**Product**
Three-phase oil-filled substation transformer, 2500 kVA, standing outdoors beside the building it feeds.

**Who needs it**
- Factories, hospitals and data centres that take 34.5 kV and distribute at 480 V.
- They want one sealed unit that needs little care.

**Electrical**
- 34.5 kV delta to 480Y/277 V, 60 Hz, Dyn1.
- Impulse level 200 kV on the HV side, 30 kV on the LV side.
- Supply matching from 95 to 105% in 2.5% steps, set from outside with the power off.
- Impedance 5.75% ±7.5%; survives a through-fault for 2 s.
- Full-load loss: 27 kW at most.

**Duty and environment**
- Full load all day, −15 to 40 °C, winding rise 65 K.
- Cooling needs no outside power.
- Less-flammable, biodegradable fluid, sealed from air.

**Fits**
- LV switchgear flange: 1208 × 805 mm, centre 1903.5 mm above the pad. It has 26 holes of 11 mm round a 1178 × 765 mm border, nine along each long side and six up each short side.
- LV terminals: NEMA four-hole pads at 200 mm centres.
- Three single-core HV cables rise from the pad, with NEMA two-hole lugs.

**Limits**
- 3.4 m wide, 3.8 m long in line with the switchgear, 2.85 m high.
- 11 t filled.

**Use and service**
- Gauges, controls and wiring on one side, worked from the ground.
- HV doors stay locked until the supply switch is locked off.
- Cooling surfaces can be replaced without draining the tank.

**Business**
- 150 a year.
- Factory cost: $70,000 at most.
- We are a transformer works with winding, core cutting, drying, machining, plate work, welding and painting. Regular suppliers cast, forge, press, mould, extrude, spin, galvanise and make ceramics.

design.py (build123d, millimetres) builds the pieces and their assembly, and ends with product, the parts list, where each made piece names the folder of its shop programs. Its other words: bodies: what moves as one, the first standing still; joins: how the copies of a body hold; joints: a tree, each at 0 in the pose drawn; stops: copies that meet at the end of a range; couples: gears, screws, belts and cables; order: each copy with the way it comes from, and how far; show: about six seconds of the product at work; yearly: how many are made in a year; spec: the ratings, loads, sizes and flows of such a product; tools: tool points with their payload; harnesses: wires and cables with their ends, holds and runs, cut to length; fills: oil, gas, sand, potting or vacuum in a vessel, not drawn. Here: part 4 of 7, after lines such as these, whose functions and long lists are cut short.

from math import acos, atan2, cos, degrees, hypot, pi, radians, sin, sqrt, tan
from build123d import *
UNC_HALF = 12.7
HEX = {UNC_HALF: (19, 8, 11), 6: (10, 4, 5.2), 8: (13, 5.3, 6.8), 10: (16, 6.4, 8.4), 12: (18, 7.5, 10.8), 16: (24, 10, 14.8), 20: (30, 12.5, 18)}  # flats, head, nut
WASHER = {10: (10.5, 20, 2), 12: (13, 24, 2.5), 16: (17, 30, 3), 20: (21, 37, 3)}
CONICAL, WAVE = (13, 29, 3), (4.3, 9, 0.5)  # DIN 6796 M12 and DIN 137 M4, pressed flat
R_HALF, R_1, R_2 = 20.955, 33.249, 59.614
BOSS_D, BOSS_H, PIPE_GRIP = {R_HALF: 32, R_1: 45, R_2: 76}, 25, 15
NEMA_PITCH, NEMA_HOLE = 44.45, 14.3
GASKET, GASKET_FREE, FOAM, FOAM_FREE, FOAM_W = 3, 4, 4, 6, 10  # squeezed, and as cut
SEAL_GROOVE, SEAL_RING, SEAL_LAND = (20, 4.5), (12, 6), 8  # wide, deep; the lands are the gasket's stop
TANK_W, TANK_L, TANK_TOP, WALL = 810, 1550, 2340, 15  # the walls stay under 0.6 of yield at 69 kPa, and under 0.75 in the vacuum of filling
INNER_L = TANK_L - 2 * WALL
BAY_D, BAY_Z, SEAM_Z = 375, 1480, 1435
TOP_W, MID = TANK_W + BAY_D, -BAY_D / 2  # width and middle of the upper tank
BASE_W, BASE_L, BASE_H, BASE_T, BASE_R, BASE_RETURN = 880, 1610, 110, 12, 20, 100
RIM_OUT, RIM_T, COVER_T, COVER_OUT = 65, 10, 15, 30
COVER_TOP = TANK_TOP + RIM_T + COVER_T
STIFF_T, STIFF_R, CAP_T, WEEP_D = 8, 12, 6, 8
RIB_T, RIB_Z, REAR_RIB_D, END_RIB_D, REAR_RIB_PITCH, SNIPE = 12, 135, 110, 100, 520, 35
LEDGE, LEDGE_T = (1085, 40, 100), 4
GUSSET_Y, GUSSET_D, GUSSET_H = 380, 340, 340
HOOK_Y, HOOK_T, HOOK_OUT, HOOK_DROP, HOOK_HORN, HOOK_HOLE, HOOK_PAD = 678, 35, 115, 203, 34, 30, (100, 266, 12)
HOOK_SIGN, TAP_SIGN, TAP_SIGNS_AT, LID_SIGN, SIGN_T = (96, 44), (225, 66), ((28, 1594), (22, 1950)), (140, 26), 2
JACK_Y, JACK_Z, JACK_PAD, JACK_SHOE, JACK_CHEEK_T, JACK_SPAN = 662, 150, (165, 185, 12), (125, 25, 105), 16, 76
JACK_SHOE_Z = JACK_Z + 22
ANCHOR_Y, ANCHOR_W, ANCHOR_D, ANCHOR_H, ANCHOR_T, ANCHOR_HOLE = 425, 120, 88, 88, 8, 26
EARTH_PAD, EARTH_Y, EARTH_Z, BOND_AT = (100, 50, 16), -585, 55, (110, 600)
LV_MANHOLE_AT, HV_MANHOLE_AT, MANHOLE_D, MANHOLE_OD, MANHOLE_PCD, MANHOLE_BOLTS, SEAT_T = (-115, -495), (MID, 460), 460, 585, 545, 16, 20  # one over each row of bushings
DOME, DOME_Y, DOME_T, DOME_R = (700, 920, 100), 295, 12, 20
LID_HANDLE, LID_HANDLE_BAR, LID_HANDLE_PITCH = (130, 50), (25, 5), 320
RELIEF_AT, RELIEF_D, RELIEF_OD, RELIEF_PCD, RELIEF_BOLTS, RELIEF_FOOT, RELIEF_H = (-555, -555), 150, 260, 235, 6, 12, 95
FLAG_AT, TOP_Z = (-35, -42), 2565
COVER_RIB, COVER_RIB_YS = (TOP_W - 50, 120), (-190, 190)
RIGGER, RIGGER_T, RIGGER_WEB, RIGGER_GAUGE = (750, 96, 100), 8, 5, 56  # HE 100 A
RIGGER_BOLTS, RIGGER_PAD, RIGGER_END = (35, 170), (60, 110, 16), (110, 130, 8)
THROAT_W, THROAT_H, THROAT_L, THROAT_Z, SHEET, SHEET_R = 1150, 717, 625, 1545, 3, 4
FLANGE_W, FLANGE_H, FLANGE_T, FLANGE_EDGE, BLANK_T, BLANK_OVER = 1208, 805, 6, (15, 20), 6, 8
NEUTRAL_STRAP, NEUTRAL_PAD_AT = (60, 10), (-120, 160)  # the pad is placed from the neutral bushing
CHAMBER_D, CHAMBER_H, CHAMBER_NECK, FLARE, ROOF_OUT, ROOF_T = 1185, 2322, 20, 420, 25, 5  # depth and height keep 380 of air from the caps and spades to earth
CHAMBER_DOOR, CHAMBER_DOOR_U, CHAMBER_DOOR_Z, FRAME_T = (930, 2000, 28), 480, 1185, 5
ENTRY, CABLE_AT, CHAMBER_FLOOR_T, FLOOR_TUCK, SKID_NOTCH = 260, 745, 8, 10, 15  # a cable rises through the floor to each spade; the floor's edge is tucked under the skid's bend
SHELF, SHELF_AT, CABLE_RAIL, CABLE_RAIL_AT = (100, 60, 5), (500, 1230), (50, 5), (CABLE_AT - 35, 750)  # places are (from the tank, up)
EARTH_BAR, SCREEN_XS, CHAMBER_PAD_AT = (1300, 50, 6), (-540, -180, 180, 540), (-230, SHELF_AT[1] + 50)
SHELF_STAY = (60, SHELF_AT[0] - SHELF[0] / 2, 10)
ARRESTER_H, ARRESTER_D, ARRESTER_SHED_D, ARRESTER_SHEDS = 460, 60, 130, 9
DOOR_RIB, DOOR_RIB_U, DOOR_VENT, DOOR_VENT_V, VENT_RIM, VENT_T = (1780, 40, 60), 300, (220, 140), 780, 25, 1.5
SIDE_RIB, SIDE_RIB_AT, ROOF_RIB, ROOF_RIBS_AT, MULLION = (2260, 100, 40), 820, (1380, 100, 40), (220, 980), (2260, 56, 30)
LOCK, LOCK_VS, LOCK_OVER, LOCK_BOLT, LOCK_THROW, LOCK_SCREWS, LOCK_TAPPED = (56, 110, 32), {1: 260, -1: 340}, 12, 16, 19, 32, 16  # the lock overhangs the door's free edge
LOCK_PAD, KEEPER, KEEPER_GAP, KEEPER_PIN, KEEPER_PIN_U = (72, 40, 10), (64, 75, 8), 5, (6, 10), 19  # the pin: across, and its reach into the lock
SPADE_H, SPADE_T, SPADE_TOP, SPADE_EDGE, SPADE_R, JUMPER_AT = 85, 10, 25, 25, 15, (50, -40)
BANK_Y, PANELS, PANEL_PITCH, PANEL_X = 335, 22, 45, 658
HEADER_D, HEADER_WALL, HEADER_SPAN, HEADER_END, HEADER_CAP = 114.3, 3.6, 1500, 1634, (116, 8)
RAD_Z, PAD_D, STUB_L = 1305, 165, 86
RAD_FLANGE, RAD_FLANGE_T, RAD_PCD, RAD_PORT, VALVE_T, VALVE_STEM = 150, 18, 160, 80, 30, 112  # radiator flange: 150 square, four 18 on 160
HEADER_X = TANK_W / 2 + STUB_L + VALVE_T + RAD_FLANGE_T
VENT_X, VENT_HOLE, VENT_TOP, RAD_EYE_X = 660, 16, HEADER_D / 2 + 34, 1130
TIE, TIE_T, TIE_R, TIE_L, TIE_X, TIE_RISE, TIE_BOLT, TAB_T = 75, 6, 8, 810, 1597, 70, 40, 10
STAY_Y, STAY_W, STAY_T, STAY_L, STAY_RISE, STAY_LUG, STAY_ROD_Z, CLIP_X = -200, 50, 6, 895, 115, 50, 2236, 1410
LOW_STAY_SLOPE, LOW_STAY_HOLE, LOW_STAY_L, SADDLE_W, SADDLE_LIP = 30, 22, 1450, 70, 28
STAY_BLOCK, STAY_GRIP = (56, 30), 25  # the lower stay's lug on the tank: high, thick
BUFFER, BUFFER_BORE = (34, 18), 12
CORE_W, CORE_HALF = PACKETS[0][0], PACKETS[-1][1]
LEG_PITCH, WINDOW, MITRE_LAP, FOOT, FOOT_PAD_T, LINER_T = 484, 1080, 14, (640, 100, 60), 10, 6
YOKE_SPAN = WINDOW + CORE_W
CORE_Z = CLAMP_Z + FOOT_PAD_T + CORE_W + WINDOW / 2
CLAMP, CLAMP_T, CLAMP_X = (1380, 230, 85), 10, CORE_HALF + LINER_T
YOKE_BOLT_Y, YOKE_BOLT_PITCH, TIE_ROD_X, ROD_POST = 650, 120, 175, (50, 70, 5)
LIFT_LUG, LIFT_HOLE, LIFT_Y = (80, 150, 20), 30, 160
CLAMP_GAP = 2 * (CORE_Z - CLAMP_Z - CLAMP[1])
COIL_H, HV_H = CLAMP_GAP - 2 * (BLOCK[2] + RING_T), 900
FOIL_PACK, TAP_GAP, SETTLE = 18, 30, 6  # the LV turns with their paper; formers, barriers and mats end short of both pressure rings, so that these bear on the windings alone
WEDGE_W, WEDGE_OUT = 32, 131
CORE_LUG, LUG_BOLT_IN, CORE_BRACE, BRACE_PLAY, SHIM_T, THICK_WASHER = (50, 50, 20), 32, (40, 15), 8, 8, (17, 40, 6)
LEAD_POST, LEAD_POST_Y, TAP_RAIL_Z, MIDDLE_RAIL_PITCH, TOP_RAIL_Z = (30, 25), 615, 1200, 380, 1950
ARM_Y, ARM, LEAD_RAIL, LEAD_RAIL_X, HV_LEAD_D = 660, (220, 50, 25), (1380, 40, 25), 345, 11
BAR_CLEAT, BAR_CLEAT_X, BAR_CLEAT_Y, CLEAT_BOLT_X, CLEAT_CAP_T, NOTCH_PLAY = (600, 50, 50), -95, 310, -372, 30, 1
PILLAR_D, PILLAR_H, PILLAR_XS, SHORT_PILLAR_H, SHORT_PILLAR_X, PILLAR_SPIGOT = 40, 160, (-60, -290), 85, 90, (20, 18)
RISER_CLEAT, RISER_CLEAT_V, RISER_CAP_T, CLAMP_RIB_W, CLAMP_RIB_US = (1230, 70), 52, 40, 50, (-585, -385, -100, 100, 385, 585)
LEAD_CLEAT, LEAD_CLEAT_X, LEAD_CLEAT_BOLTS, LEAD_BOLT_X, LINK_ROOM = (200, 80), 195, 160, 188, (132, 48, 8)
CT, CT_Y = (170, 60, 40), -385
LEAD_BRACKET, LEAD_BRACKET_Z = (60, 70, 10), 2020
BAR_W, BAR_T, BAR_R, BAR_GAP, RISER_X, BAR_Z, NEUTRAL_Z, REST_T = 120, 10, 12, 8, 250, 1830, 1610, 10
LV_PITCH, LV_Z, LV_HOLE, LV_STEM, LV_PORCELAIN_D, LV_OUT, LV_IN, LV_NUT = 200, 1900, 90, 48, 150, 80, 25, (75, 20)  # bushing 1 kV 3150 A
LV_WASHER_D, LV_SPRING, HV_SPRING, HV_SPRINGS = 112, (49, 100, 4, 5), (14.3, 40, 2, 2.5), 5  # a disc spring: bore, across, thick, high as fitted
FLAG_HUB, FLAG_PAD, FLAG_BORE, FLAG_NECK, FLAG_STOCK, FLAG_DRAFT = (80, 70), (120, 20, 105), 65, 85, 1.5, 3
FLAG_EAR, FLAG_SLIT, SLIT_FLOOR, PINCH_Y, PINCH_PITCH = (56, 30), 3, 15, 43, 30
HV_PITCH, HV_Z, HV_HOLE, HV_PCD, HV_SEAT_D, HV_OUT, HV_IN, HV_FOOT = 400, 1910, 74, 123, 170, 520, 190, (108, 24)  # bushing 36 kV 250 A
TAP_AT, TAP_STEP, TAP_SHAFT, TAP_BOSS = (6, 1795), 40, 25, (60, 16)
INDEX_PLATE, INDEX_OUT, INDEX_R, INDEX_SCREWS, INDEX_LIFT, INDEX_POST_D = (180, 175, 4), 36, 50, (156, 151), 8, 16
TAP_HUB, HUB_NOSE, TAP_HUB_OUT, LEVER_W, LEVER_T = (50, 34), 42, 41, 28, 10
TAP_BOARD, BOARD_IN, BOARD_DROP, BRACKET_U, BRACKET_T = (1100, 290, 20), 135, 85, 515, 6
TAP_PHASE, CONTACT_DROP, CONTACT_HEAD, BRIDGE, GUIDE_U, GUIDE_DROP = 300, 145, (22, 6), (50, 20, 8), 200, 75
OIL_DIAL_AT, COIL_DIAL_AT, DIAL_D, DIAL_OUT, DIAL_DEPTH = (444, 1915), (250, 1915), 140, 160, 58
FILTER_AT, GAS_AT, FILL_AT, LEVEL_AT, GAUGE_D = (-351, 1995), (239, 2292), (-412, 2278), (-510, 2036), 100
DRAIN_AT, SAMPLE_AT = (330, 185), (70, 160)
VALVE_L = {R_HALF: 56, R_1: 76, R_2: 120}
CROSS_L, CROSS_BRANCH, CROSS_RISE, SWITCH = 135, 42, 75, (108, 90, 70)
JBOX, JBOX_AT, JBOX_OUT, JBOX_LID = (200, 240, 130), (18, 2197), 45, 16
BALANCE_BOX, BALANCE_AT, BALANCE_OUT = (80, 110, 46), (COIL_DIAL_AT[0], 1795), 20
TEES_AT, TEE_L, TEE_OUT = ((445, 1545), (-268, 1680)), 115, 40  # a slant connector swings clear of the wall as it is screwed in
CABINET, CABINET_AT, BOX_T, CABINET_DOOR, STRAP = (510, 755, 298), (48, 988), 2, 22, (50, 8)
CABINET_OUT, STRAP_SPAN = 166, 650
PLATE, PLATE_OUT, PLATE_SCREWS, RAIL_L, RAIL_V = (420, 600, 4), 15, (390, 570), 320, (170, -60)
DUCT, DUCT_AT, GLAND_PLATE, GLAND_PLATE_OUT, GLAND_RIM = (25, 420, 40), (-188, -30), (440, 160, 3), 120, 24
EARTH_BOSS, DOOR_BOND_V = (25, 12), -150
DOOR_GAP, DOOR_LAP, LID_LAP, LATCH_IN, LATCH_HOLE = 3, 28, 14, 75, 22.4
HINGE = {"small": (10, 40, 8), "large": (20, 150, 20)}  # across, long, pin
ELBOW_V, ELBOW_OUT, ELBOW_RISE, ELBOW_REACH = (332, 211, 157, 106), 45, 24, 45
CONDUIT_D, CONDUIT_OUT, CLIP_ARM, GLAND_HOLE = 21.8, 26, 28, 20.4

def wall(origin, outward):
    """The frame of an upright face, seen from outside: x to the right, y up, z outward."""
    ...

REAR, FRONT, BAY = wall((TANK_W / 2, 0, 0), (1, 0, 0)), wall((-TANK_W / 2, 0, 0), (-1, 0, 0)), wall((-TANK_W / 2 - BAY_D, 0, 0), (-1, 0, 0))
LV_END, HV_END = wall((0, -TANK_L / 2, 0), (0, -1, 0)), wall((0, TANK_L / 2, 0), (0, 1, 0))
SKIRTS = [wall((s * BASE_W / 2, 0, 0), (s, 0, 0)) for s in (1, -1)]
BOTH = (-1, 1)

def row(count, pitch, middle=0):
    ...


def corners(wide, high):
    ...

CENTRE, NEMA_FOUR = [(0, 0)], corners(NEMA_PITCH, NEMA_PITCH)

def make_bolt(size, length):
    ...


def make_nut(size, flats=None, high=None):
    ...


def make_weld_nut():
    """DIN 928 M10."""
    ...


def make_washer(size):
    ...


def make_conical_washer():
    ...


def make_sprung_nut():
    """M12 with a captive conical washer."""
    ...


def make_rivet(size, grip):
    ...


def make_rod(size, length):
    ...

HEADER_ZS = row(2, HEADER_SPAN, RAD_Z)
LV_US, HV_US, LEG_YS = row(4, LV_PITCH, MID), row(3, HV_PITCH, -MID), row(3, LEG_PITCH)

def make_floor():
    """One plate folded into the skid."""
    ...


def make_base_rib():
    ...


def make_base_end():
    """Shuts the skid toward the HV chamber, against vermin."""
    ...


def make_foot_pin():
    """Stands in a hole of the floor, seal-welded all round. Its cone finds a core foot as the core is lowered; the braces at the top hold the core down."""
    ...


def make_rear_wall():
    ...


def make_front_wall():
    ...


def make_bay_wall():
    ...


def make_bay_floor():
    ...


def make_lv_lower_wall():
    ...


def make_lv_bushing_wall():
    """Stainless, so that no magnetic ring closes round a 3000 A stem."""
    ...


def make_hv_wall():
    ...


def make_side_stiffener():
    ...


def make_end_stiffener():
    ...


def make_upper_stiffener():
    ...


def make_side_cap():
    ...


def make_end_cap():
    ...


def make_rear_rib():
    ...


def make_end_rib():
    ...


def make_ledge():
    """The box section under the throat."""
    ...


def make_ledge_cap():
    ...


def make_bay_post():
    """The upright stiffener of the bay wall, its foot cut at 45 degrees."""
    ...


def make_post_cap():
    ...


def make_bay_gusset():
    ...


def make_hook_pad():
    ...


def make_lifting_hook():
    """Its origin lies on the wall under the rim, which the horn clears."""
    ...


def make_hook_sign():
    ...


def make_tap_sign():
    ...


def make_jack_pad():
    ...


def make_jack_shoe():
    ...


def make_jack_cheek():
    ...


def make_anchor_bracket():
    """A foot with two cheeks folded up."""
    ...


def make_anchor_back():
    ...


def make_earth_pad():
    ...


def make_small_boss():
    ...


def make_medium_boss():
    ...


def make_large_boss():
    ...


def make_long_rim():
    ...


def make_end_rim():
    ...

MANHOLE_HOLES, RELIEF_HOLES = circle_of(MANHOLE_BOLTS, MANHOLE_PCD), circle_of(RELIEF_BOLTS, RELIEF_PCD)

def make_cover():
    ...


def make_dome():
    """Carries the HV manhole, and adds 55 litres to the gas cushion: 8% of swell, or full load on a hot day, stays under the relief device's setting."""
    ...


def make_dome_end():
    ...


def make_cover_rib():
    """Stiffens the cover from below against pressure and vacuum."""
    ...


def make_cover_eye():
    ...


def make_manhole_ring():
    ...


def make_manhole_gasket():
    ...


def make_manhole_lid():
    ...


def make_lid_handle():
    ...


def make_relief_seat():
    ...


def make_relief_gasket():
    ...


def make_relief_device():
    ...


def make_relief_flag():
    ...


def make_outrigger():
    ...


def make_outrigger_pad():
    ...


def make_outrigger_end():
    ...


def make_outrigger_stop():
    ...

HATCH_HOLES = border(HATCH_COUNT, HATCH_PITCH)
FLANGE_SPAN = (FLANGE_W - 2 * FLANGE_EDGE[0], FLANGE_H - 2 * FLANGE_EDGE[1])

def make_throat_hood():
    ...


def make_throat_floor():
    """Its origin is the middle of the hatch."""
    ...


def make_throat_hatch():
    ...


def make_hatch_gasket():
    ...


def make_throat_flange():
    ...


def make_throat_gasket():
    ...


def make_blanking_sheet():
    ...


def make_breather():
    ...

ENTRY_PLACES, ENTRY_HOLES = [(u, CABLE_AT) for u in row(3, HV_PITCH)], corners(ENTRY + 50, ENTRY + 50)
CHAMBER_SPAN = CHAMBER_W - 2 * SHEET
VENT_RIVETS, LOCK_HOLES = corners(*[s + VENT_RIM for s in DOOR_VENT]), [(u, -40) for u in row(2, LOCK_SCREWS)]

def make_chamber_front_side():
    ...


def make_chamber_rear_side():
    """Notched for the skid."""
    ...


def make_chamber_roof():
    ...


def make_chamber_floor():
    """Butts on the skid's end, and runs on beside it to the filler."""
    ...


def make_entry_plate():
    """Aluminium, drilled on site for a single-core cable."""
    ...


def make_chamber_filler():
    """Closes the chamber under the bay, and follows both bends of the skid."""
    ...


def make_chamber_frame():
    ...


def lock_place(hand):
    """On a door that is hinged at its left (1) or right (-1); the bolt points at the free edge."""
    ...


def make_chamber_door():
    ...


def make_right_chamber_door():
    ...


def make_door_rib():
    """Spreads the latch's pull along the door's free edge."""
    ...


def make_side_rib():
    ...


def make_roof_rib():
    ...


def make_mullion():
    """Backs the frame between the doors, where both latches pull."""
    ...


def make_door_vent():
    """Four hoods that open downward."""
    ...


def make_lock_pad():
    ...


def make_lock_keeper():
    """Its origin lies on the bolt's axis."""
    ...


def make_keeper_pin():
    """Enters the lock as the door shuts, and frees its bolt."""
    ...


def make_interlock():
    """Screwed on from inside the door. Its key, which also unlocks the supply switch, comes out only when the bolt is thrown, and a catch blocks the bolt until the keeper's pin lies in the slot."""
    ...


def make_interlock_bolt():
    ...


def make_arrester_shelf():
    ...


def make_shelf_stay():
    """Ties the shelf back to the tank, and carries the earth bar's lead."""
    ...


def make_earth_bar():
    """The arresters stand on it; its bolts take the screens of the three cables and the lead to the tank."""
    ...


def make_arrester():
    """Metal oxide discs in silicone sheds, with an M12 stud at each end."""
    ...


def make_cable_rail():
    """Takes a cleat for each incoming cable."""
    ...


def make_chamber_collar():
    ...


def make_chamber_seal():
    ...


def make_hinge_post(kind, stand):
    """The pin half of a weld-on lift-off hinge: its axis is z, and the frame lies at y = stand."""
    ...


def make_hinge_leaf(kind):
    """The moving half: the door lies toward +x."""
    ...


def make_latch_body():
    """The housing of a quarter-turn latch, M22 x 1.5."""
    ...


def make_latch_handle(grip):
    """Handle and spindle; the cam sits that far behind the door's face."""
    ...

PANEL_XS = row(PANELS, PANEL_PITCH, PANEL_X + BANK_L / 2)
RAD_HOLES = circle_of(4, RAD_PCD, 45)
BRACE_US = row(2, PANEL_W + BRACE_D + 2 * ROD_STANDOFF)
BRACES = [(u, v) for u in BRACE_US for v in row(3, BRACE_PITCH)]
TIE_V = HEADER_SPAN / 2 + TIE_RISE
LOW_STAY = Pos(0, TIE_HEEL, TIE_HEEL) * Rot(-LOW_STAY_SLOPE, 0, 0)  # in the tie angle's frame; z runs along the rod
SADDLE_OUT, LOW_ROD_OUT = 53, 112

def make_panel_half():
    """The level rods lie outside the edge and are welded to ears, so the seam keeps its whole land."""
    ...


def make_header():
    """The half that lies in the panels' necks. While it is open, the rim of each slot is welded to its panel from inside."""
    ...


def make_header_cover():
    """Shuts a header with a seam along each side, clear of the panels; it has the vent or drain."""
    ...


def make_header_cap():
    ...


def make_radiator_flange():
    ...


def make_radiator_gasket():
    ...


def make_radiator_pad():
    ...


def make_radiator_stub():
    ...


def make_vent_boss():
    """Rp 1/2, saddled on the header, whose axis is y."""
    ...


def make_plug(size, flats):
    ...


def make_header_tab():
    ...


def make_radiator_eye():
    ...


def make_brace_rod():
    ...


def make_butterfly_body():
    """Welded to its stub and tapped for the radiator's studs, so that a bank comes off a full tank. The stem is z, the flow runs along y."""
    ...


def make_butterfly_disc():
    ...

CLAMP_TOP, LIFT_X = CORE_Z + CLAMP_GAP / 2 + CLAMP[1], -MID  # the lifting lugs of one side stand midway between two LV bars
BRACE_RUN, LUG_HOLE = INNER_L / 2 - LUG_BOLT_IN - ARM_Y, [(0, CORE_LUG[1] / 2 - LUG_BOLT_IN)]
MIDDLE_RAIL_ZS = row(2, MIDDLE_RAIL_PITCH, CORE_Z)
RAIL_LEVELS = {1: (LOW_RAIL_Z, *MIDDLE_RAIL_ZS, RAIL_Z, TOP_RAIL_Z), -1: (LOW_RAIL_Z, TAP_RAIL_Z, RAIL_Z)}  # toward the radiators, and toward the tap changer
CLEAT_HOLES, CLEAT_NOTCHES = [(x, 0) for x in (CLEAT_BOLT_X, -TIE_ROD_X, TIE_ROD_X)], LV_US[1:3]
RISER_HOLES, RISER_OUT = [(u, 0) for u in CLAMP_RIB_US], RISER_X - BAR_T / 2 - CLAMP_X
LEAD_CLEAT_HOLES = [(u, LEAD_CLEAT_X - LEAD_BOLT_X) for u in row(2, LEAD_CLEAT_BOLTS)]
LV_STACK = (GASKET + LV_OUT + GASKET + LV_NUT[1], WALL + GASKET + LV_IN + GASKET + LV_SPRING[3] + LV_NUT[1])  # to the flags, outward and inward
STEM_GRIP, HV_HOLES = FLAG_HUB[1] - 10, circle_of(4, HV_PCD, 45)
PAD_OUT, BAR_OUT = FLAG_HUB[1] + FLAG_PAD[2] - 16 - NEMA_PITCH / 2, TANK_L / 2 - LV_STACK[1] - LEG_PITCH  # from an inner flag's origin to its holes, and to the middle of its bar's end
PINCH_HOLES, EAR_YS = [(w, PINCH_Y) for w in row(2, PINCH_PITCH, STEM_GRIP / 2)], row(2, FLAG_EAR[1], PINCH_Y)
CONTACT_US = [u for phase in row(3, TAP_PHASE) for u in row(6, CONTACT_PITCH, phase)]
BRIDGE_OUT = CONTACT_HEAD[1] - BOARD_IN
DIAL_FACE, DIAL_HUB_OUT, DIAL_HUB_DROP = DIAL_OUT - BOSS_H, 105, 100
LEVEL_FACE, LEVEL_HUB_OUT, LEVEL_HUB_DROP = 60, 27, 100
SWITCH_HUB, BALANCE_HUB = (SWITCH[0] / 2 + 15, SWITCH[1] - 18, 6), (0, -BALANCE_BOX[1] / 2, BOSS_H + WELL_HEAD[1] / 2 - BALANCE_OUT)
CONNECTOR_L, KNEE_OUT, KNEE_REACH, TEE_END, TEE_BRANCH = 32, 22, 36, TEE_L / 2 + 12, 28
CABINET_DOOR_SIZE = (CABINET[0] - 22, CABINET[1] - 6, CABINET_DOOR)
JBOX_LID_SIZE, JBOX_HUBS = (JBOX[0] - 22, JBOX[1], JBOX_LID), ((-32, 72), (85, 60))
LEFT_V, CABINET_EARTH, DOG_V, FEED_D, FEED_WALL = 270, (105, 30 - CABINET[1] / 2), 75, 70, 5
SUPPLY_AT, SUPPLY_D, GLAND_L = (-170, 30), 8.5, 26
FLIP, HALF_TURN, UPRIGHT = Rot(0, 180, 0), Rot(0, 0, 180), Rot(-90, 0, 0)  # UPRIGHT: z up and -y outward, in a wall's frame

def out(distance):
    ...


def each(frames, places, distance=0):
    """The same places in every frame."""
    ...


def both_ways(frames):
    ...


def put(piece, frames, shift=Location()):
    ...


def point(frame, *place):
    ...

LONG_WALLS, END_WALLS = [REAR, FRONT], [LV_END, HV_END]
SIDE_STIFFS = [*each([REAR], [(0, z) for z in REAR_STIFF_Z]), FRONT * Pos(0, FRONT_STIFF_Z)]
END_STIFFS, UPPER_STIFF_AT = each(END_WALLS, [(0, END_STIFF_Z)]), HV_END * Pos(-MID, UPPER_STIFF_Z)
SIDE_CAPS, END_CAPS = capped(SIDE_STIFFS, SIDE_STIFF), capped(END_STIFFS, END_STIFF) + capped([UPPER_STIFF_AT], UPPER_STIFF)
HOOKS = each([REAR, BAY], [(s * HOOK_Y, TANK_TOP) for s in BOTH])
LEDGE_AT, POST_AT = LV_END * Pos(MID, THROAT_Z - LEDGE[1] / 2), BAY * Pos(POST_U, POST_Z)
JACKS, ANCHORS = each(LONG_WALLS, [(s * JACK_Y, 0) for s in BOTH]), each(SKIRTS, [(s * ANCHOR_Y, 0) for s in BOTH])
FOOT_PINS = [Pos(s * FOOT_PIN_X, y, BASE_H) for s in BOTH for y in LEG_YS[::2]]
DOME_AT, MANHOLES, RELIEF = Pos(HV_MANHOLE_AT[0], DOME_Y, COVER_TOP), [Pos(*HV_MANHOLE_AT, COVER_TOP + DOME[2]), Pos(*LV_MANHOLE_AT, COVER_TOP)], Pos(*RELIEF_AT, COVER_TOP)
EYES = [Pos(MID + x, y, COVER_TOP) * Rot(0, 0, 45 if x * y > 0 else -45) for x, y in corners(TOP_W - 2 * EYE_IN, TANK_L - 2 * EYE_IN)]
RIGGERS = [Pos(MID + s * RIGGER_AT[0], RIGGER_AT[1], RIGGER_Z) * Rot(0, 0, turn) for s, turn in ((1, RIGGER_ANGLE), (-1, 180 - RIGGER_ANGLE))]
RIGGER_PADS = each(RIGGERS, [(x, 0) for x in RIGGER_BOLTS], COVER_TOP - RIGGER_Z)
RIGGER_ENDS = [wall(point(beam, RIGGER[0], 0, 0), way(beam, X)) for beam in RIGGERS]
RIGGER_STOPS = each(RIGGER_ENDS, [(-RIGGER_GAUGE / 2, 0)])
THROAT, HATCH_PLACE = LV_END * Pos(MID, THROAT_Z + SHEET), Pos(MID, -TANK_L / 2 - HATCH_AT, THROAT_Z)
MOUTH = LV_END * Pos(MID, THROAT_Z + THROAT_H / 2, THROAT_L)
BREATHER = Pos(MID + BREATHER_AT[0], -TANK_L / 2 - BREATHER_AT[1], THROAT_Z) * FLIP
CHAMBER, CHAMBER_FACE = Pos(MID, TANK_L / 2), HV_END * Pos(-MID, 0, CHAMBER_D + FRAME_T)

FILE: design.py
ENTRIES = each([CHAMBER], ENTRY_PLACES, CHAMBER_FLOOR_T)
SHELF_TOP = CHAMBER * Pos(0, *SHELF_AT)
SHELF_STAY_AT = SHELF_TOP * Pos(SCREEN_XS[-1], SHELF_STAY[1] / 2 - SHELF_AT[0], -2 * SHELF[2] - SHELF_STAY[2])
ARRESTERS, SCREEN_BOLTS = [each([SHELF_TOP], [(x, 0) for x in xs], EARTH_BAR[2]) for xs in (row(3, -HV_PITCH), SCREEN_XS)]
ARRESTER_ENDS, SCREEN_ENDS = [[at * out(-EARTH_BAR[2] - SHELF[2]) * FLIP for at in lot] for lot in (ARRESTERS, SCREEN_BOLTS)]

RADIATORS = REAR * Pos(0, RAD_Z, -TANK_W / 2)  # outward here is the product's x
BANKS = each([RADIATORS], [(s * BANK_Y, 0) for s in BOTH])
HEADERS = [bank * turn * Pos(0, HEADER_SPAN / 2) for bank in BANKS for turn in (Location(), HALF_TURN)]
PORTS, VENTS = [h * out(TANK_W / 2) for h in HEADERS], [h * out(VENT_X) for h in HEADERS]
BUTTERFLIES = [port * out(STUB_L + VALVE_T / 2) * UPRIGHT for port in PORTS]
PANEL_PLACES = [bank * out(x) * turn for bank in BANKS for turn in (Location(), FLIP) for x in PANEL_XS]
BANK_EDGES = each(BANKS, [(u, 0) for u in BRACE_US])
TIES = [RADIATORS * turn * Pos(0, TIE_V, TIE_X) for turn in (Location(), HALF_TURN)]
TIE_BOLTS = each(TIES, [(s * BANK_Y, TIE_BOLT) for s in BOTH])
UPPER_ROD, LOWER_ROD = REAR * Pos(STAY_Y, STAY_ROD_Z, -TANK_W / 2), TIES[1] * LOW_STAY
STAY, STAY_ANCHOR = UPPER_ROD * out(TANK_W / 2 + SEAT_T), LOWER_ROD * out(LOW_ROD_OUT - LOW_STAY_L + STAY_GRIP)
BUFFERS = [STAY * out(STAY_L), LOWER_ROD * out(SADDLE_OUT + STAY_T / 2)]
STAY_WASHERS = [*[buffer * out(BUFFER[1]) for buffer in BUFFERS], UPPER_ROD * out(CLIP_X + STAY_T)]

STAY_NUTS = [STAY * out(STAY_L - STAY_T) * FLIP, STAY_ANCHOR, *[washer * out(WASHER[12][2]) for washer in STAY_WASHERS], *[washer * out(WASHER[12][2] + HEX[12][2]) for washer in STAY_WASHERS[1:]]]

CORE = Pos(0, 0, CORE_Z)
LEGS = each([CORE], [(0, y) for y in LEG_YS])
COIL_FEET, COIL_TOPS = [leg * out(-COIL_H / 2) for leg in LEGS], [leg * out(COIL_H / 2) for leg in LEGS]
RINGS = [foot * Rot(180, 0, 0) for foot in COIL_FEET] + COIL_TOPS
CLAMPS = [wall((s * CLAMP_X, 0, z), (s, 0, 0)) for z in row(2, CLAMP_GAP + CLAMP[1], CORE_Z) for s in BOTH]
YOKES, LIFT_LUGS = [CORE * turn * out(YOKE_SPAN / 2) for turn in (FLIP, Location())], each(CLAMPS[2:], [(s * LIFT_Y, 0) for s in BOTH])
TIE_RODS = [Pos(x, y, CORE_Z) for x, y in corners(2 * TIE_ROD_X, LEG_PITCH)]
RAIL_SEATS = [CORE * turn * out(CLAMP_GAP / 2 + CLAMP_T) for turn in (Location(), HALF_TURN, Rot(180, 0, 0), FLIP)]  # inside a clamp's flange; x runs outward
ARM_BOLTS, RAIL_BOLTS = [each(RAIL_SEATS, [(x, s * ARM_Y) for s in BOTH], ARM[2]) for x in (TIE_ROD_X, LEAD_RAIL_X)]
RAIL_NUTS = [bolt * out(-ARM[2] - LEAD_RAIL[2]) * FLIP for bolt in RAIL_BOLTS]
LEAD_POSTS = {s: each([wall((s * (LEAD_RAIL_X - LEAD_RAIL[1] / 2), 0, 0), (s, 0, 0))], [(u, 0) for u in row(2, 2 * LEAD_POST_Y)]) for s in RAIL_LEVELS}
POST_BOLTS = [bolt for s, levels in RAIL_LEVELS.items() for bolt in each(LEAD_POSTS[s], [(0, z) for z in levels])]
LEAD_RAILS = [*[seat * Pos(LEAD_RAIL_X, 0, -LEAD_RAIL[2]) for seat in RAIL_SEATS], *[Pos(s * LEAD_RAIL_X, 0, z - LEAD_RAIL[2] / 2) for s, z in ((1, MIDDLE_RAIL_ZS[0]), (1, TOP_RAIL_Z), (-1, TAP_RAIL_Z), (1, MIDDLE_RAIL_ZS[1]))]]
BAR_CLEATS = [Pos(0, s * BAR_CLEAT_Y, CLAMP_TOP) for s in BOTH]
CLEAT_TOPS = [cleat * out(BAR_CLEAT[2] + CLEAT_CAP_T) for cleat in BAR_CLEATS]
CLEAT_BOLTS, CLEAT_PILLARS, SHORT_PILLAR = each(CLEAT_TOPS, CLEAT_HOLES), each(CLEAT_TOPS[1:], [(x, 0) for x in PILLAR_XS]), CLEAT_TOPS[1] * Pos(SHORT_PILLAR_X, 0)
CLEAT_NUTS = [cleat * Pos(*at, -under) * FLIP for at, under in zip(CLEAT_HOLES, (0, CLAMP_T, CLAMP_T)) for cleat in BAR_CLEATS]
RISERS = CLAMPS[3] * Pos(0, RISER_CLEAT_V)
LEAD_CLEAT_TOP = Pos(LEAD_CLEAT_X, LEG_YS[0], CLAMP_TOP + BAR_CLEAT[2]) * Rot(0, 0, 90)
RISER_BOLTS = each([RISERS], RISER_HOLES, RISER_OUT + RISER_CAP_T) + each([LEAD_CLEAT_TOP], LEAD_CLEAT_HOLES, CLEAT_CAP_T)
CORE_BRACES = [Pos(i * TIE_ROD_X, j * ARM_Y, CLAMP_TOP) * Rot(0, 0, degrees(atan2(j, i))) for i in BOTH for j in BOTH]
CORE_LUGS = [Pos(x, y, CLAMP_TOP - SHIM_T) * Rot(0, 0, 180 * (y < 0)) for x, y in corners(2 * (TIE_ROD_X + BRACE_RUN), INNER_L - CORE_LUG[1])]
SHIMS = each(CORE_LUGS, LUG_HOLE)
FACE_WEDGES, EDGE_WEDGES = [[foot * Rot(0, 0, start + turn) * Pos((flat + WEDGE_OUT) / 2, 0) for foot in COIL_FEET for turn in (0, 180)] for start, flat in ((0, CORE_HALF), (90, CORE_W / 2))]
CTS = [Pos(x, CT_Y, BAR_Z - BAR_T / 2) * Rot(90, 0, 0) for x in LV_US[2:0:-1]]
LEAD_BRACKET_AT = BAY * Pos(JBOX_AT[0], LEAD_BRACKET_Z, -WALL - LEAD_BRACKET[1] / 2) * UPRIGHT
PHASE_GAPS = each([CORE], [(0, y) for y in row(4, LEG_PITCH)])
TUBE_FEET = each(COIL_FEET, CENTRE, SETTLE)

LV_SEATS, HV_SEATS = each([LV_END], [(u, LV_Z) for u in LV_US]), each([HV_END], [(u, HV_Z) for u in HV_US], SEAT_T)
INNER_FLAGS = [seat * out(-LV_STACK[1]) * FLIP for seat in LV_SEATS]
FLAGS = [seat * out(LV_STACK[0]) for seat in LV_SEATS] + INNER_FLAGS
LINK_ENDS = [flag * Pos(0, v + BAR_T, w) * UPRIGHT for v, w in ((FLAG_PAD[1] / 2, PAD_OUT), (BAR_Z - LV_Z, BAR_OUT + NEMA_PITCH / 2)) for flag in INNER_FLAGS]
NUT_PLATES = each(LINK_ENDS[:4], CENTRE, -BAR_T - FLAG_PAD[1]) + each(LINK_ENDS[4:], CENTRE, -2 * BAR_T)
HV_TIPS = [seat * out(GASKET + HV_OUT) for seat in HV_SEATS] + [seat * out(GASKET - HV_IN) * FLIP for seat in HV_SEATS]
PINCH_BOLTS = [flag * Pos(-FLAG_EAR[0] / 2, v, w) * Rot(0, -90, 0) for flag in FLAGS for w, v in PINCH_HOLES]
HV_STUDS, SPADES, HV_TAILS = each(HV_SEATS, HV_HOLES), each(HV_TIPS[:3], CENTRE, GASKET), HV_TIPS[3:]
HV_CUSHIONS = [seat * turn * out(GASKET + HV_FOOT[1]) for turn in (Location(), HALF_TURN) for seat in HV_SEATS]
HV_NUTS = [tail * out(GASKET + HV_SPRINGS * HV_SPRING[3] + k * HEX[12][2]) for k in (0, 1) for tail in HV_TAILS]
JUMPER_BOLTS = [spade * Pos(SPADE_T / 2, *JUMPER_AT[::-1]) * Rot(0, 90, 0) for spade in SPADES]

TAP = BAY * Pos(*TAP_AT)
BOARD, LEVER = TAP * out(-BOARD_IN), TAP * out(TAP_HUB_OUT + TAP_HUB[1])
PLUNGER = LEVER * Pos(0, INDEX_R, LEVER_T)
CONTACTS, GUIDES = each([BOARD], [(u, -CONTACT_DROP) for u in CONTACT_US]), each([BOARD], [(s * GUIDE_U, -GUIDE_DROP) for s in BOTH])
LUG_NUTS = [contact * out(-TAP_BOARD[2] - HEX[12][2]) * FLIP for contact in CONTACTS]
BRIDGES = each([TAP], [(u, -CONTACT_DROP) for u in row(3, TAP_PHASE)], BRIDGE_OUT)

DIALS = each([BAY], [OIL_DIAL_AT, COIL_DIAL_AT], BOSS_H)
GAS, FILL, GATE, LEVEL = each([BAY], [GAS_AT, FILL_AT, FILTER_AT, LEVEL_AT], BOSS_H)
DRAIN, SAMPLE = each([FRONT], [DRAIN_AT, SAMPLE_AT], BOSS_H)
GAS_VALVE, FILL_VALVE, GATE_VALVE, DRAIN_VALVE, SAMPLE_VALVE = [seat * out(VALVE_L[size] / 2) * UPRIGHT for seat, size in ((GAS * HALF_TURN, R_HALF), (FILL, R_HALF), (GATE, R_1), (DRAIN, R_2), (SAMPLE, R_HALF))]
MANIFOLD = GAS * out(VALVE_L[R_HALF])
PRESSURE_SWITCH, BALANCE, TEES = MANIFOLD * Pos(0, CROSS_RISE, CROSS_BRANCH), BAY * Pos(*BALANCE_AT, BALANCE_OUT), each([BAY], TEES_AT, TEE_OUT)
TEE_OUTLETS, TEE_TOPS, TEE_BRANCHES = [[tee * turn * out(reach) for tee in TEES] for turn, reach in ((Rot(90, 0, 0), TEE_END), (UPRIGHT, TEE_END), (Rot(0, -90, 0), TEE_BRANCH))]

CAB, JUNCTION = FRONT * Pos(*CABINET_AT, CABINET_OUT), BAY * Pos(*JBOX_AT, JBOX_OUT)
CAB_RIGHT, CAB_LEFT = [CAB * Pos(s * CABINET[0] / 2, 0) * Rot(0, s * 90, 0) for s in (1, -1)]
RAILS = each([CAB], [(0, v) for v in RAIL_V], PLATE_OUT + PLATE[2])
TERMINALS, DEVICES = RAILS[0] * out(7.5), each(RAILS[1:], [(-110, 0), (-40, 0), (80, 0)], 7.5)
EARTH_PADS = each(SKIRTS, [(EARTH_Y, EARTH_Z)]) + [CAB_RIGHT * Pos(-CABINET_EARTH[0], CABINET_EARTH[1]), FRONT * Pos(*BOND_AT), HV_END * Pos(*CHAMBER_PAD_AT), LV_SEATS[0] * Pos(*NEUTRAL_PAD_AT)]
EARTH_BOLTS, STRAP_BOLTS = [each(pads, [(u, 0) for u in row(2, NEMA_PITCH)], EARTH_PAD[2] + under) for pads, under in ((EARTH_PADS[:-1], 0), (EARTH_PADS[-1:], NEUTRAL_STRAP[1]))]
CAB_FLOOR, DUCT_PLACE = CAB * Pos(0, -CABINET[1] / 2, GLAND_PLATE_OUT) * UPRIGHT, CAB * Pos(*DUCT_AT, PLATE_OUT + PLATE[2])
SUPPLY = CAB_FLOOR * Pos(*SUPPLY_AT, -FOAM - GLAND_PLATE[2]) * FLIP


def box_ends(frame, size):
    return [frame * Pos(0, s * size[1] / 2, size[2] / 2) * Rot(s * 90, 0, 0) for s in BOTH]


def stand(size):
    """How far a door's hinge pin stands off the frame."""
    return DOOR_GAP + size[2] / 2


def hinge_u(size, kind):
    return (size[0] + HINGE[kind][0]) / 2 + 1


def hinges(frame, size, kind, count, side=-1):
    return [at * UPRIGHT for at in each([frame], [(side * hinge_u(size, kind), v) for v in row(count, 0.7 * size[1] / (count - 1))], stand(size))]


def swing(size, kind, edge):
    """A door opens until its face lies on the frame's edge, which is that far from the door's middle."""
    beside = edge - hinge_u(size, kind)
    return round(180 + degrees(acos(size[2] / 2 / hypot(beside, stand(size))) - atan2(beside, stand(size))), 1)


def latch_place(frame, size, side=1):
    return frame * Pos(side * (size[0] / 2 - LATCH_IN), 0, DOOR_GAP + size[2])


CAB_DOOR, LID = CAB * out(CABINET[2] + BOX_T), JUNCTION * out(JBOX[2] + BOX_T)
CHAMBER_DOORS = each([CHAMBER_FACE], [(s * CHAMBER_DOOR_U, CHAMBER_DOOR_Z) for s in BOTH])
CAB_HINGES, LID_HINGES = hinges(CAB_DOOR, CABINET_DOOR_SIZE, "small", 2), hinges(LID, JBOX_LID_SIZE, "small", 2)
CHAMBER_HINGES = [at for frame, s in zip(CHAMBER_DOORS, BOTH) for at in hinges(frame, CHAMBER_DOOR, "large", 3, s)]
LATCHES = [latch_place(CAB_DOOR, CABINET_DOOR_SIZE), *[latch_place(frame, CHAMBER_DOOR, -s) for frame, s in zip(CHAMBER_DOORS, BOTH)]]
CAB_GRIP, CHAMBER_GRIP = CABINET_DOOR + DOOR_GAP + BOX_T, CHAMBER_DOOR[2] + DOOR_GAP + FRAME_T
CAMS = [LATCHES[0] * out(-CAB_GRIP), LATCHES[1] * out(-CHAMBER_GRIP), LATCHES[2] * out(-CHAMBER_GRIP) * HALF_TURN]
DOGS = each([LID], [(JBOX[0] / 2 - 5, s * DOG_V) for s in BOTH])
DOOR_FACES, CAB_FACE = [frame * out(DOOR_GAP + CHAMBER_DOOR[2]) for frame in CHAMBER_DOORS], CAB_DOOR * out(DOOR_GAP + CABINET_DOOR)
DOOR_VENTS, LOCKS = each(DOOR_FACES, [(0, s * DOOR_VENT_V) for s in BOTH]), [face * lock_place(-s) for face, s in zip(DOOR_FACES, BOTH)]
KEEPERS = [lock * Pos(0, LOCK[1] / 2 + KEEPER_GAP, LOCK[2] / 2) * UPRIGHT for lock in LOCKS]
FRAME_BONDS = [CAB_LEFT * Pos(CABINET[2] - 90, DOOR_BOND_V + 150, -BOX_T) * FLIP,
               *[wall((MID - s * CHAMBER_SPAN / 2, TANK_L / 2 + CHAMBER_D - 90, CHAMBER_DOOR_Z + DOOR_BOND_V - 100), (s, 0, 0)) for s in BOTH]]
DOOR_BONDS = [CAB_FACE * Pos(80 - CABINET_DOOR_SIZE[0] / 2, DOOR_BOND_V - 50, -BOX_T) * FLIP,
              *[face * Pos(s * (CHAMBER_DOOR[0] / 2 - 80), DOOR_BOND_V - 350, -SHEET) * FLIP for face, s in zip(DOOR_FACES, BOTH)]]
MAIN_EARTH = CAB_LEFT * Pos(90, RAIL_V[0] - 90, -BOX_T) * FLIP

CONNECTORS = [*[JUNCTION * Pos(s * JBOX[0] / 2, *hub) * Rot(0, s * 90, 0) for s, hub in zip((1, -1), JBOX_HUBS)],
              BALANCE * Pos(*BALANCE_HUB) * Rot(90, 0, 0), LEVEL * Pos(0, -LEVEL_HUB_DROP, LEVEL_HUB_OUT) * Rot(90, 0, 0), TEE_OUTLETS[1], TEE_TOPS[1], TEE_BRANCHES[1]]
CAB_HUBS = [*each([CAB_RIGHT], [(-ELBOW_OUT, v) for v in ELBOW_V]), CAB_LEFT * Pos(ELBOW_OUT, LEFT_V)]
SLANTS = [*[dial * Pos(0, -DIAL_HUB_DROP, DIAL_HUB_OUT) * Rot(90, 0, 0) * Rot(0, 0, turn) for dial, turn in zip(DIALS, (-90, -55))], TEE_OUTLETS[0] * Rot(0, 0, -90),
          *CAB_HUBS[1:4], PRESSURE_SWITCH * Pos(*SWITCH_HUB) * Rot(0, 90, 0) * Rot(0, 0, -90), TEE_TOPS[0] * Rot(0, 0, -90), TEE_BRANCHES[0] * Rot(0, 0, 70)]
ELBOWS = [CAB_HUBS[0] * HALF_TURN, CAB_HUBS[4] * Rot(0, 0, 90)]
CLIPS = [frame * Pos(u, v, CONDUIT_OUT) * Rot(0, 0, turn) for frame, u, v, turn in (  # turn: of the conduit from upright; past 90 the stud lies to its left
    (BAY, 480, 2195, 205), (FRONT, 464, 1330, 0), (BAY, 272, 1547, 8), (BAY, -417, 1686, -100), (BAY, -268, 2060, 180), (BAY, -268, 1880, 180), (BAY, -512, 1809, 180))]
TWIN_CLIPS = [frame * Pos(u, v, CONDUIT_OUT) * Rot(0, 0, turn) for frame, u, v, turn in ((BAY, 544, 1960, 4), (BAY, 531, 1688, -5), (FRONT, 583, 1330, 0))]

if __name__ == "__main__":
    assembly = Compound(children=[
        make_floor(),  # Floor-1
        *put(make_base_rib(), [Pos(0, y + RIB_T / 2, (BASE_H - BASE_T) / 2) for y in LEG_YS], Rot(90, 0, 0)),  # Base rib
        Pos(0, BASE_L / 2) * Rot(90, 0, 0) * make_base_end(),  # Base end-1
        *put(make_foot_pin(), FOOT_PINS),  # Foot pin
        REAR * make_rear_wall(),  # Rear wall-1
        FRONT * make_front_wall(),  # Front wall-1
        BAY * make_bay_wall(),  # Bay wall-1
        Pos(WALL - TOP_W / 2, 0, BAY_Z) * make_bay_floor(),  # Bay floor-1
        LV_END * make_lv_lower_wall(),  # LV lower wall-1
        LV_END * make_lv_bushing_wall(),  # LV bushing wall-1
        HV_END * make_hv_wall(),  # HV wall-1
        *put(make_side_stiffener(), SIDE_STIFFS),  # Side stiffener
        *put(make_side_cap(), SIDE_CAPS),  # Side cap
        *put(make_end_stiffener(), END_STIFFS),  # End stiffener
        UPPER_STIFF_AT * make_upper_stiffener(),  # Upper stiffener-1
        *put(make_end_cap(), END_CAPS),  # End cap
        *put(make_rear_rib(), each([REAR], [(u, RIB_Z) for u in row(3, REAR_RIB_PITCH)])),  # Rear rib
        *put(make_end_rib(), each(END_WALLS, [(0, RIB_Z)])),  # End rib
        LEDGE_AT * make_ledge(),  # Ledge-1
        *put(make_ledge_cap(), each([LEDGE_AT], [(u, 0) for u in row(2, LEDGE[0] + CAP_T)])),  # Ledge cap
        POST_AT * make_bay_post(),  # Bay post-1
        POST_AT * Rot(45, 0, 0) * Pos(0, 52.5) * make_post_cap(),  # Post cap-1
        *put(make_bay_gusset(), each([FRONT], [(s * GUSSET_Y, BAY_Z) for s in BOTH])),  # Bay gusset
        *put(make_lifting_hook(), HOOKS),  # Lifting hook
        *put(make_hook_pad(), HOOKS, Pos(0, -HOOK_PAD[1] / 2)),  # Hook pad
        *put(make_hook_sign(), HOOKS, Pos(0, HOOK_SIGN[1] / 2 + 2 - HOOK_PAD[1], HOOK_PAD[2])),  # Hook sign
        *put(make_tap_sign(), each([BAY], TAP_SIGNS_AT)),  # Tap sign
        *put(make_jack_pad(), JACKS, Pos(0, JACK_Z + JACK_PAD[1] / 2)),  # Jack pad
        *put(make_jack_shoe(), JACKS, Pos(0, JACK_SHOE_Z, JACK_PAD[2] + JACK_SHOE[2] / 2) * UPRIGHT),  # Jack shoe
        *put(make_jack_cheek(), each(JACKS, [(u, JACK_SHOE_Z + JACK_SHOE[1]) for u in row(2, JACK_SPAN)], JACK_PAD[2])),  # Jack cheek
        *put(make_anchor_back(), ANCHORS, Pos(0, ANCHOR_H / 2)),  # Anchor back
        *put(make_anchor_bracket(), ANCHORS, out(ANCHOR_T)),  # Anchor bracket
        *put(make_earth_pad(), EARTH_PADS),  # Earth pad
        *put(make_washer(12), EARTH_BOLTS),  # Earth washer
        *put(make_bolt(UNC_HALF, 16), EARTH_BOLTS, out(WASHER[12][2])),  # Earth bolt
        *put(make_small_boss(), [*DIALS, GAS, BREATHER * out(BOSS_H), SAMPLE, FILL], out(-BOSS_H)),  # Small boss
        GATE * out(-BOSS_H) * make_medium_boss(),  # Medium boss-1
        *put(make_large_boss(), [DRAIN, LEVEL], out(-BOSS_H)),  # Large boss
        *put(make_long_rim(), [Pos(x, 0, TANK_TOP) for x in row(2, TOP_W + RIM_OUT - WALL, MID)]),  # Long rim
        *put(make_end_rim(), [Pos(MID, y, TANK_TOP) for y in row(2, TANK_L + RIM_OUT - WALL)]),  # End rim

        out(COVER_TOP) * make_cover(),  # Cover-1
        *put(make_cover_rib(), [Pos(MID, y, COVER_TOP - COVER_T) for y in COVER_RIB_YS], Rot(0, 0, 90) * FLIP),  # Cover rib
        *put(make_cover_eye(), EYES),  # Cover eye
        DOME_AT * make_dome(),  # Dome-1
        *put(make_dome_end(), each([DOME_AT], [(0, y) for y in row(2, DOME[1] + DOME_T)]), Rot(0, 0, 90)),  # Dome end
        *put(make_manhole_ring(), MANHOLES),  # Manhole ring
        *put(make_manhole_gasket(), MANHOLES, out(SEAT_T - SEAL_GROOVE[1])),  # Manhole gasket
        *put(make_manhole_lid(), MANHOLES, out(SEAT_T)),  # Manhole lid
        *put(make_lid_handle(), each(MANHOLES, [(x, 0) for x in row(2, LID_HANDLE_PITCH)], SEAT_T + COVER_T)),  # Lid handle
        *put(make_bolt(12, 30), each(MANHOLES, MANHOLE_HOLES, SEAT_T + COVER_T)),  # Manhole bolt
        RELIEF * make_relief_seat(),  # Relief seat-1
        RELIEF * out(SEAT_T - SEAL_GROOVE[1]) * make_relief_gasket(),  # Relief gasket-1
        RELIEF * out(SEAT_T) * make_relief_device(),  # Relief device-1
        RELIEF * Pos(*FLAG_AT, SEAT_T + RELIEF_H) * make_relief_flag(),  # Relief flag-1
        *put(make_bolt(10, 30), each([RELIEF], RELIEF_HOLES, SEAT_T + RELIEF_FOOT)),  # Relief bolt
        *put(make_outrigger_pad(), RIGGER_PADS),  # Outrigger pad
        *put(make_outrigger(), RIGGERS),  # Outrigger
        *put(make_outrigger_end(), RIGGER_ENDS),  # Outrigger end
        *put(make_outrigger_stop(), RIGGER_STOPS, out(RIGGER_END[2])),  # Outrigger stop
        *put(make_bolt(12, 20), [*each(RIGGER_PADS, [(0, v) for v in row(2, RIGGER_GAUGE)], RIGGER_PAD[2] + RIGGER_T), *[stop * FLIP for stop in RIGGER_STOPS]]),  # Outrigger bolt

        THROAT * make_throat_hood(),  # Throat hood-1
        HATCH_PLACE * make_throat_floor(),  # Throat floor-1
        HATCH_PLACE * out(-FOAM_FREE) * make_hatch_gasket(),  # Hatch gasket-1
        HATCH_PLACE * out(-FOAM - SHEET) * make_throat_hatch(),  # Throat hatch-1
        *put(make_weld_nut(), each([HATCH_PLACE], HATCH_HOLES, SHEET)),  # Hatch nut
        *put(make_bolt(10, 20), each([HATCH_PLACE], HATCH_HOLES, -FOAM - SHEET), FLIP),  # Hatch bolt
        MOUTH * make_throat_flange(),  # Throat flange-1
        MOUTH * out(FLANGE_T) * make_throat_gasket(),  # Throat gasket-1
        MOUTH * out(FLANGE_T + FOAM) * make_blanking_sheet(),  # Blanking sheet-1
        *put(make_bolt(10, 40), each([MOUTH], corners(*FLANGE_SPAN)), FLIP),  # Blanking bolt
        *put(make_washer(10), each([MOUTH], corners(*FLANGE_SPAN), FLANGE_T + FOAM + BLANK_T)),  # Blanking washer
        *put(make_nut(10), each([MOUTH], corners(*FLANGE_SPAN), FLANGE_T + FOAM + BLANK_T + WASHER[10][2])),  # Blanking nut
        BREATHER * out(BOSS_H) * make_breather(),  # Breather-1

        CHAMBER * out(CHAMBER_H / 2) * make_chamber_rear_side(),  # Chamber rear side-1

        CHAMBER * out(CHAMBER_H / 2) * FLIP * make_chamber_front_side(),  # Chamber front side-1
        CHAMBER * out(CHAMBER_H) * make_chamber_roof(),  # Chamber roof-1
        CHAMBER * make_chamber_floor(),  # Chamber floor-1
        *put(make_entry_plate(), ENTRIES),  # Entry plate
        *put(make_bolt(6, 12), each(ENTRIES, ENTRY_HOLES, FRAME_T)),  # Entry bolt
        HV_END * make_chamber_filler(),  # Chamber filler-1
        CHAMBER_FACE * make_chamber_frame(),  # Chamber frame-1
        CHAMBER_FACE * Pos(0, CHAMBER_H / 2, -FRAME_T) * FLIP * make_mullion(),  # Mullion-1
        *put(make_side_rib(), [wall(point(CHAMBER, -s * CHAMBER_SPAN / 2, SIDE_RIB_AT, CHAMBER_H / 2), (s, 0, 0)) for s in BOTH]),  # Side rib
        *put(make_roof_rib(), each([CHAMBER], [(0, y) for y in ROOF_RIBS_AT], CHAMBER_H), Rot(0, 0, 90) * FLIP),  # Roof rib
        *put(make_chamber_collar(), both_ways(CHAMBER_DOORS)),  # Chamber collar
        *put(make_chamber_seal(), DOOR_FACES, out(-SHEET) * FLIP),  # Chamber seal
        SHELF_TOP * out(-SHELF[1]) * make_arrester_shelf(),  # Arrester shelf-1
        SHELF_STAY_AT * make_shelf_stay(),  # Shelf stay-1
        SHELF_TOP * make_earth_bar(),  # Earth bar-1
        *put(make_arrester(), ARRESTERS),  # Arrester
        *put(make_conical_washer(), SCREEN_BOLTS + ARRESTER_ENDS),  # Earth bar washer
        *put(make_bolt(12, 30), SCREEN_BOLTS, out(CONICAL[2])),  # Screen bolt
        *put(make_nut(12), each(ARRESTER_ENDS, CENTRE, CONICAL[2]) + SCREEN_ENDS),  # Shelf nut
        *put(make_sprung_nut(), ARRESTERS, out(ARRESTER_H)),  # Arrester nut
        wall(point(CHAMBER, 0, *CABLE_RAIL_AT), (0, -1, 0)) * make_cable_rail(),  # Cable rail-1
        CHAMBER_DOORS[0] * out(DOOR_GAP) * make_chamber_door(),  # Chamber door-1
        CHAMBER_DOORS[1] * out(DOOR_GAP) * make_right_chamber_door(),  # Right chamber door-1
        *put(make_door_rib(), [face * Pos(-s * DOOR_RIB_U, 0) for face, s in zip(DOOR_FACES, BOTH)], out(-SHEET) * FLIP),  # Door rib
        *put(make_door_vent(), DOOR_VENTS),  # Door vent
        *put(make_rivet(5, VENT_T + SHEET), each(DOOR_VENTS, VENT_RIVETS, VENT_T)),  # Vent rivet
        *put(make_lock_pad(), LOCKS, Pos(0, LOCK_HOLES[0][1], -SHEET) * FLIP),  # Lock pad
        *put(make_lock_keeper(), KEEPERS),  # Lock keeper
        *put(make_keeper_pin(), KEEPERS, Pos(KEEPER_PIN_U, 0, -KEEPER_GAP - KEEPER_PIN[1])),  # Keeper pin
        *put(make_interlock(), LOCKS),  # Interlock
        *put(make_interlock_bolt(), LOCKS),  # Interlock bolt
        *put(make_bolt(8, 25), each(LOCKS, LOCK_HOLES, -SHEET - LOCK_PAD[2]), FLIP),  # Lock screw
        *put(make_hinge_post("large", stand(CHAMBER_DOOR)), CHAMBER_HINGES),  # Chamber hinge post
        *put(make_hinge_leaf("large"), CHAMBER_HINGES[:3] + [at * HALF_TURN for at in CHAMBER_HINGES[3:]]),  # Chamber hinge leaf
        *put(make_latch_body(), LATCHES[1:]),  # Chamber latch
        *put(make_latch_handle(CHAMBER_GRIP), LATCHES[1:]),  # Chamber handle

        *put(make_radiator_pad(), PORTS),  # Radiator pad
        *put(make_radiator_stub(), PORTS, out(RIB_T)),  # Radiator stub
        *put(make_rod(16, 70), each(PORTS, RAD_HOLES, STUB_L + 70)),  # Radiator stud
        *put(make_radiator_gasket(), PORTS, out(STUB_L + VALVE_T + SEAL_GROOVE[1] - SEAL_RING[1])),  # Radiator gasket
        *put(make_butterfly_body(), BUTTERFLIES),  # Butterfly body
        *put(make_butterfly_disc(), BUTTERFLIES),  # Butterfly disc
        *put(make_radiator_flange(), HEADERS, out(HEADER_X - RAD_FLANGE_T)),  # Radiator flange
        *put(make_washer(16), each(HEADERS, RAD_HOLES, HEADER_X)),  # Radiator washer
        *put(make_nut(16), each(HEADERS, RAD_HOLES, HEADER_X + WASHER[16][2])),  # Radiator nut
        *put(make_header(), HEADERS, out(HEADER_X)),  # Header
        *put(make_header_cover(), HEADERS, out(HEADER_X)),  # Header cover
        *put(make_header_cap(), HEADERS, out(HEADER_END)),  # Header cap
        *put(make_header_tab(), HEADERS, out(TIE_X)),  # Header tab
        *put(make_vent_boss(), VENTS, UPRIGHT),  # Vent boss
        *put(make_plug(R_HALF, 22), VENTS, UPRIGHT * out(VENT_TOP)),  # Vent plug
        *put(make_radiator_eye(), [Pos(RAD_EYE_X, s * BANK_Y, HEADER_ZS[1] + HEADER_D / 2) for s in BOTH]),  # Radiator eye
        *put(make_panel_half(), PANEL_PLACES),  # Panel half
        *put(make_brace_rod(), each(BANKS, BRACES, PANEL_X - 3)),  # Brace rod
